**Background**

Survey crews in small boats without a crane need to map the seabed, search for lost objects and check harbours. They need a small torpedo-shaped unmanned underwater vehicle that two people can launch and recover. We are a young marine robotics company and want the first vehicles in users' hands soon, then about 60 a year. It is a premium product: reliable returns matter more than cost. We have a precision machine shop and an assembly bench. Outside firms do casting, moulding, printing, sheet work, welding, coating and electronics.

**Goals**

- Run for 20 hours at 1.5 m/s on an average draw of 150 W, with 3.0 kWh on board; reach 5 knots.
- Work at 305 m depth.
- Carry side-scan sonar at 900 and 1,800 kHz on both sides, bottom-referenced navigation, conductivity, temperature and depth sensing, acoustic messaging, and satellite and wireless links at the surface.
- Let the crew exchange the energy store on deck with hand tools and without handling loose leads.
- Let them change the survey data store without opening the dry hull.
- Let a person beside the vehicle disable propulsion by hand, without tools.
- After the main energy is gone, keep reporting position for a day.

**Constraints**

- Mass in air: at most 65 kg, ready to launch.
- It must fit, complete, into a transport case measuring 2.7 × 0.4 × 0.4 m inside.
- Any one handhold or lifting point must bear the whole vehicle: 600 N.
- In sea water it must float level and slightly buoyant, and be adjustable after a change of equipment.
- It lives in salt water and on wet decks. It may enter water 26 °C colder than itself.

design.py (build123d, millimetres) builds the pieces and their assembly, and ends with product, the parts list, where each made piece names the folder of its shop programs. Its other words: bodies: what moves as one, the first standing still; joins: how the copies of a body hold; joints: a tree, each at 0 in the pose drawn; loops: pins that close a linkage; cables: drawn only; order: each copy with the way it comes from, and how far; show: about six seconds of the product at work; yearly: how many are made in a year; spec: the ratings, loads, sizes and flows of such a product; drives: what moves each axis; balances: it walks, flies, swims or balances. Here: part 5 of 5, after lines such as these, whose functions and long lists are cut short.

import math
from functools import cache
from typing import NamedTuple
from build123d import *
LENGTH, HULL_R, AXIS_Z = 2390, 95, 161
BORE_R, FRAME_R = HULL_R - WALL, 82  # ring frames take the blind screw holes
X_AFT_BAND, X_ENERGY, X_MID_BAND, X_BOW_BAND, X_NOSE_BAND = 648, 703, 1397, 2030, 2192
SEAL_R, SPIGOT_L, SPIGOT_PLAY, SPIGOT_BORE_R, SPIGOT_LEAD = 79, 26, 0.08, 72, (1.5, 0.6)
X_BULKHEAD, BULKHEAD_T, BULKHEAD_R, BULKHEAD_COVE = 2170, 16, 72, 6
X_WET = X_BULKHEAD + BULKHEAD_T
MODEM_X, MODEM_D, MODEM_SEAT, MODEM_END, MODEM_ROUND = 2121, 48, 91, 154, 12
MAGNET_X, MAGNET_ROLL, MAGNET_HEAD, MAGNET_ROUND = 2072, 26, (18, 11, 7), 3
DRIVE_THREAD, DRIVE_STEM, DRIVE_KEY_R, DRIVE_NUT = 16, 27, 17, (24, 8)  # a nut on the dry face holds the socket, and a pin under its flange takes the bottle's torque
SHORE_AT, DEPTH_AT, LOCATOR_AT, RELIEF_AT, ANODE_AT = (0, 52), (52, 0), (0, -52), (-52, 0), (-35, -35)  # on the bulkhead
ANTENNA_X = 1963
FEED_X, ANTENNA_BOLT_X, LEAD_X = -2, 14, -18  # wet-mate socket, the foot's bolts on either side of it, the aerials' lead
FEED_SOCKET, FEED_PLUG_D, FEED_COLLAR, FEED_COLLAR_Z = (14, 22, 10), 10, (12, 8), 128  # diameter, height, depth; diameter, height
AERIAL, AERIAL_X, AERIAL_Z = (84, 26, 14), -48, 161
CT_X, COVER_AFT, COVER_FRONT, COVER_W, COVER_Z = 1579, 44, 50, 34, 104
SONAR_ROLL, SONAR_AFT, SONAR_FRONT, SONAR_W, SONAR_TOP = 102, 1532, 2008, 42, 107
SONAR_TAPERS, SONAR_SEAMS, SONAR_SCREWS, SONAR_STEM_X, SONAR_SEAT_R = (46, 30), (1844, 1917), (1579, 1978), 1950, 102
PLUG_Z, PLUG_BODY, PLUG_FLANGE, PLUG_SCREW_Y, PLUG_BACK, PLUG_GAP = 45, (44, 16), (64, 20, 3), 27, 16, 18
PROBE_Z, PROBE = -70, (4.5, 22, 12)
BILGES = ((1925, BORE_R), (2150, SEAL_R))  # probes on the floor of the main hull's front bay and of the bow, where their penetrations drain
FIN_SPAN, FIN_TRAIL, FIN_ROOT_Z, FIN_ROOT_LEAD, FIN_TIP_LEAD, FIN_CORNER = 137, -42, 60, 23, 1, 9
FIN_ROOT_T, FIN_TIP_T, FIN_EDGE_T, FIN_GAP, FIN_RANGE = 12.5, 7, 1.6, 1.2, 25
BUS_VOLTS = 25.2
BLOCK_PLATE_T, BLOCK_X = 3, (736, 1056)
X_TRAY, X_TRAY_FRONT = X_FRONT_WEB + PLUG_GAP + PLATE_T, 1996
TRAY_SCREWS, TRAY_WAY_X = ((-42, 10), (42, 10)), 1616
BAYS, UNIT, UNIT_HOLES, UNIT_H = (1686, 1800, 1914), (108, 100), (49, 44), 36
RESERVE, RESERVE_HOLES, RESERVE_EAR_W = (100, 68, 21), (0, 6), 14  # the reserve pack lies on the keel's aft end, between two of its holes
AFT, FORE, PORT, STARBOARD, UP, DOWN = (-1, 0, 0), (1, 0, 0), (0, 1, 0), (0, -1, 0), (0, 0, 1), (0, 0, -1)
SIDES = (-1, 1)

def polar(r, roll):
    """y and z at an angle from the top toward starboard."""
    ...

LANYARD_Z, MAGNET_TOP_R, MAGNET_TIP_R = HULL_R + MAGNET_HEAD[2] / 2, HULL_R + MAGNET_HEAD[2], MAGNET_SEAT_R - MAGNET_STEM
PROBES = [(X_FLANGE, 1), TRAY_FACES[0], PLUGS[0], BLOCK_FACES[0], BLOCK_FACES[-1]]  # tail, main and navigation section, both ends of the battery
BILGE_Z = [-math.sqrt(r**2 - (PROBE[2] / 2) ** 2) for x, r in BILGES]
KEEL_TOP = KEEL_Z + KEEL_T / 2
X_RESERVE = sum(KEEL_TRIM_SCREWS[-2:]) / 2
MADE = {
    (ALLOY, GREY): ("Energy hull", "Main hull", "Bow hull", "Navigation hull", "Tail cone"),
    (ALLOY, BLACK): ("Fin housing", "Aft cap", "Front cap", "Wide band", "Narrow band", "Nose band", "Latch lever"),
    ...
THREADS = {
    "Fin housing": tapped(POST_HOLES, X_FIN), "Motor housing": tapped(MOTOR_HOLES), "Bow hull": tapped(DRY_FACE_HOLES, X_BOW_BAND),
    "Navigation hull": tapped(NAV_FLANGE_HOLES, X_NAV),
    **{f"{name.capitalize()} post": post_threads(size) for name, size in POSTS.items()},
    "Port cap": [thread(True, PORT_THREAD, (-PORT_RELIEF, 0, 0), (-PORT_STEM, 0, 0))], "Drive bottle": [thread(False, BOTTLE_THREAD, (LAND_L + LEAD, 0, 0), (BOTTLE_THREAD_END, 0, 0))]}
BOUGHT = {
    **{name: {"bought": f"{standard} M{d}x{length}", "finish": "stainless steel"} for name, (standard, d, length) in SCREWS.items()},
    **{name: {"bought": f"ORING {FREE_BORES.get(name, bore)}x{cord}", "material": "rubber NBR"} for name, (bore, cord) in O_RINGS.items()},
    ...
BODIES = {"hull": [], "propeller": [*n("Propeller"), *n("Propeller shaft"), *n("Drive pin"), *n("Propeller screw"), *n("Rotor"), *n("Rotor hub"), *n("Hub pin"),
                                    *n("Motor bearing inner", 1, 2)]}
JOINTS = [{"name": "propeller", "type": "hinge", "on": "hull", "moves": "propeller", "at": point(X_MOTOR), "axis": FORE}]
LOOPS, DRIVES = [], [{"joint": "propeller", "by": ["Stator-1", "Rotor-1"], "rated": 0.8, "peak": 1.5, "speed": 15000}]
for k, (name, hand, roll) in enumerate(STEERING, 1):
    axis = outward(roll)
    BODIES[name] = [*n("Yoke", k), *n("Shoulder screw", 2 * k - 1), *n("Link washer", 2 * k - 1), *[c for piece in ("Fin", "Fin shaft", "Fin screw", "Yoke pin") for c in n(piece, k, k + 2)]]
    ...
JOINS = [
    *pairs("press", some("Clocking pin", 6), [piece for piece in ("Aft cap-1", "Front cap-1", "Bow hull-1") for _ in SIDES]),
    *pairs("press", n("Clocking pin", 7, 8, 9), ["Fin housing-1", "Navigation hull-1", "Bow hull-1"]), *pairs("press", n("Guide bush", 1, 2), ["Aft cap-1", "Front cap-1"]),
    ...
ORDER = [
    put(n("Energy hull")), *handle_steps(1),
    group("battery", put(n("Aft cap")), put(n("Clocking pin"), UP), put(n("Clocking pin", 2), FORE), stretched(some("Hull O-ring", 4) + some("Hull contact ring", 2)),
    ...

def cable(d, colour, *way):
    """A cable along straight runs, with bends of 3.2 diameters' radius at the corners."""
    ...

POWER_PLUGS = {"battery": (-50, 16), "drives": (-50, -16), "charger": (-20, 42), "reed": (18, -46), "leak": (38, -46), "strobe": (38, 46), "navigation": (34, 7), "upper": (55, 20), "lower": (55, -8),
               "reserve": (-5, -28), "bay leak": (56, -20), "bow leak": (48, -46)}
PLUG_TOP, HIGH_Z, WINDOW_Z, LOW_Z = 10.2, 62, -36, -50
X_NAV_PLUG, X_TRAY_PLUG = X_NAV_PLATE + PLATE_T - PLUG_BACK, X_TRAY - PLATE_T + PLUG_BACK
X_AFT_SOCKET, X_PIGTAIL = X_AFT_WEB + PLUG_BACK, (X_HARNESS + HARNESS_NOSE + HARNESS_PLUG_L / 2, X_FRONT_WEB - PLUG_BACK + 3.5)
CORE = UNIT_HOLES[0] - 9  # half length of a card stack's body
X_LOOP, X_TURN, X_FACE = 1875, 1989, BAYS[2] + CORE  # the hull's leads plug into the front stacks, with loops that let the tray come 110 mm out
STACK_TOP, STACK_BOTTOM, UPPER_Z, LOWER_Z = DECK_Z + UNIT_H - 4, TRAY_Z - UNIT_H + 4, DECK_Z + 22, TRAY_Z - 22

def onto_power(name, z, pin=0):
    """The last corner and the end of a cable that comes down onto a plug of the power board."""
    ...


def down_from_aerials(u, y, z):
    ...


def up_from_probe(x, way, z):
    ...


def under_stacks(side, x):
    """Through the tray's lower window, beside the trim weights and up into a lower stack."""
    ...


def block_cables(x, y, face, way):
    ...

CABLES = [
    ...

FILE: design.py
    *block_cables(BLOCK_X[0], -9, *PROBES[3]), *block_cables(BLOCK_X[1], -17, *PROBES[4]),
    # the pigtail's loop lets the front cap stand 120 mm off while it is plugged
    cable(7, "black", (X_PIGTAIL[0], 18, PLUG_Z - PLUG_BODY[1] / 2), (X_PIGTAIL[0], 18, LOW_Z), (X_PIGTAIL[1], -18, LOW_Z), (X_PIGTAIL[1], -18, PLUG_Z - PLUG_BODY[1] / 2)),
    *[cable(d, "red", (X_TRAY_PLUG, POWER_PLUGS[name][1], PLUG_Z), *onto_power(name, PLUG_Z)) for name, d in (("battery", 7), ("drives", 7), ("navigation", 3))],
    cable(5, "blue", (X_TRAY_PLUG, 0, PLUG_Z), (TRAY_WAY_X - 16, 0, PLUG_Z), (TRAY_WAY_X + 12, 0, UPPER_Z), (BAYS[0] - CORE, 0, UPPER_Z)),
    cable(4, "red", (BAYS[0] - CORE, 20, UPPER_Z), (TRAY_WAY_X + 16, 20, UPPER_Z), (TRAY_WAY_X, 20, 32), *onto_power("upper", 32)),
    cable(4, "red", (BAYS[0] - CORE, -20, LOWER_Z), (TRAY_WAY_X, -20, LOWER_Z), (TRAY_WAY_X, -20, 32), *onto_power("lower", 32)),
    cable(4, "blue", (BAYS[0] - CORE, 10, UPPER_Z), (TRAY_WAY_X, 10, UPPER_Z), (TRAY_WAY_X, 10, LOWER_Z), (BAYS[0] - CORE, 10, LOWER_Z)),
    *[cable(4, colour, (a + CORE, y, z), (b - CORE, y, z)) for a, b in zip(BAYS, BAYS[1:]) for z in (UPPER_Z, LOWER_Z) for colour, y in (("red", 20), ("blue", -20))],
    cable(3.5, "black", *[(ANTENNA_X + u, 0, z) for u, z in ((LEAD_X, AERIAL_Z), (LEAD_X, AERIAL_Z - 8), (FEED_X, FEED_COLLAR_Z + 16), (FEED_X, FEED_COLLAR_Z + FEED_COLLAR[1]))]),
    cable(3.5, "black", *down_from_aerials(0, -1.3, 66), (X_LOOP, -1.3, 66), (X_LOOP, -34, 56), (X_TURN, -34, 56), (X_TURN, -34, UPPER_Z), (X_FACE, -34, UPPER_Z)),
    *[cable(1.6, colour, *down_from_aerials(u, 1.7, 72 - u), (X_LOOP, 26, 56 - u), (BAYS[0], 26, 56 - u), *onto_power("strobe", 56 - u, -u)) for colour, u in (("red", 1), ("black", -1))],
    cable(3, "grey", (CT_X, 0, FRAME_R), (CT_X, 0, 70), (X_LOOP - 20, 16, 70), (X_LOOP - 20, 38, 63), (X_LOOP - 90, 38, 63), (X_LOOP - 90, 56, 44),
          (X_TURN, 56, 44), (X_TURN, 30, UPPER_Z), (X_FACE, 30, UPPER_Z)),
    *[cable(4, "black", (SONAR_STEM_X, *polar(FRAME_R, side * SONAR_ROLL)), *[(x, *polar(68, side * SONAR_ROLL)) for x in (SONAR_STEM_X, X_LOOP)],
            (X_LOOP, -side * 56, -42), (X_TURN, -side * 56, -42), (X_TURN, -side * 30, LOWER_Z), (X_FACE, -side * 30, LOWER_Z)) for side in SIDES],
    cable(3.5, "black", (MODEM_X, 0, -SEAL_R), (MODEM_X, 0, -58), *under_stacks(-1, BAYS[1] + 32)),
    cable(3.5, "blue", (X_WET - DRIVE_STEM, 0, 0), (MODEM_X, 0, 0), *under_stacks(1, BAYS[0] + 32)),
    cable(3, "grey", (X_BULKHEAD, *DEPTH_AT), (MODEM_X, *DEPTH_AT), (X_BOW_BAND + 20, 18, 41), (BAYS[1] + 32, 18, 41), (BAYS[1] + 32, 18, STACK_TOP)),
    cable(5, "red", (X_BULKHEAD, 3, SHORE_AT[1]), (MODEM_X, 3, SHORE_AT[1]), (X_BOW_BAND + 20, 10, 48), (BAYS[0], 10, 48), *onto_power("charger", 48)),
    cable(4, "blue", (X_BULKHEAD, -3, SHORE_AT[1]), (MODEM_X, -3, SHORE_AT[1]), (X_BOW_BAND + 20, -8, 48), (BAYS[0] + 32, -8, 48), (BAYS[0] + 32, -8, STACK_TOP)),
    cable(2, "yellow", (MAGNET_X, *polar(SEAL_R - 5, MAGNET_ROLL)), (MAGNET_X, -18, 42), (BAYS[0], -18, 42), *onto_power("reed", 42)),
    cable(2, "yellow", *up_from_probe(*PROBES[1], LOWER_Z), (X_TRAY + 40, -26, LOWER_Z), (TRAY_WAY_X, -26, LOWER_Z), (TRAY_WAY_X, -26, 26), *onto_power("leak", 26)),
    # the front bay's lead is taped to the wall, loops beside the sonar's and has an in-line plug by the front stack
    cable(2, "yellow", (BILGES[0][0], -PROBE[2] / 2, BILGE_Z[0] + PROBE[0] / 2), *[(BILGES[0][0], *polar(BORE_R - 2, roll)) for roll in (160, 140, 120, SONAR_ROLL)],
          *[(x, *polar(74, SONAR_ROLL)) for x in (BILGES[0][0], X_LOOP - 15)], (X_LOOP - 15, -50, -52), (X_TURN - 9, -50, -52), (X_TURN - 9, -35, -56),
          (TRAY_WAY_X + 24, -35, -56), (TRAY_WAY_X, -14, -42), (TRAY_WAY_X, -14, 22), *onto_power("bay leak", 22)),
    cable(2, "yellow", (BILGES[1][0], 0, BILGE_Z[1] + PROBE[0]), (BILGES[1][0], 0, LOW_Z), (MODEM_X + 14, -13, 39), (BAYS[0], -13, 39), *onto_power("bow leak", 39)),
    cable(3.5, "red", (X_RESERVE + RESERVE[0] / 2, 16, KEEL_TOP + 14), (TRAY_WAY_X - 14, 16, KEEL_TOP + 14), (TRAY_WAY_X, -6, -30), (TRAY_WAY_X, -6, 37), *onto_power("reserve", 37)),
    # lanyard of the run key, looped round the bail
    cable(2.5, "red", (MAGNET_X - 9, *polar(LANYARD_Z, MAGNET_ROLL)), (MAGNET_X - 24, *polar(LANYARD_Z, MAGNET_ROLL)), (MAGNET_X - 2, -22, 118), (MAGNET_X - 4, 0, 127), (MAGNET_X + 10, 24, 120), (MAGNET_X + 12, 26, 96)),
    cable(2.5, "red", (MAGNET_X + 9, *polar(LANYARD_Z, MAGNET_ROLL)), (MAGNET_X + 24, *polar(LANYARD_Z, MAGNET_ROLL)), (MAGNET_X + 1, -22, 118), (MAGNET_X - 1, 0, 125), (MAGNET_X + 12, 22, 118), (MAGNET_X + 14, 24, 96))]

product = {
    "name": "REMUS 300 () unmanned underwater vehicle", "yearly": 60,
    "pieces": {**{name: {"folder": name.lower().replace(" ", "_"), "material": material, "finish": finish, **({"threads": THREADS[name]} if name in THREADS else {})}
                  for (material, finish), names in MADE.items() for name in names}, **BOUGHT},
    "bodies": BODIES, "joins": JOINS, "joints": JOINTS, "loops": LOOPS, "drives": DRIVES, "cables": CABLES, "order": ORDER,
    "balances": True,
    "show": [{"move": {"propeller": 720, "elevator": FIN_RANGE}, "seconds": 1.2, "steady": True},
             {"move": {"propeller": 1800, "elevator": -FIN_RANGE}, "seconds": 1.6, "steady": True},
             {"move": {"propeller": 2520, "elevator": 0, "rudder": FIN_RANGE}, "seconds": 1.2, "steady": True},
             {"move": {"propeller": 3600, "rudder": -FIN_RANGE}, "seconds": 1.6, "steady": True},
             {"move": {"propeller": 4320, "rudder": 0}, "seconds": 1, "steady": True}],
    "spec": {"size": [LENGTH, 2 * FIN_SPAN, None], "grams": 58500, "volts": BUS_VOLTS, "watts": 150, "ip": 68, "run_hours": 20,
             "loads": [{"on": "Handle-1", "newtons": 600, "way": UP}, {"on": "Bail-1", "newtons": 600, "way": UP}, {"joint": "propeller", "newton_metres": 1.5},
                       {"joint": "rudder", "newton_metres": 3}, {"joint": "elevator", "newton_metres": 3}]}}
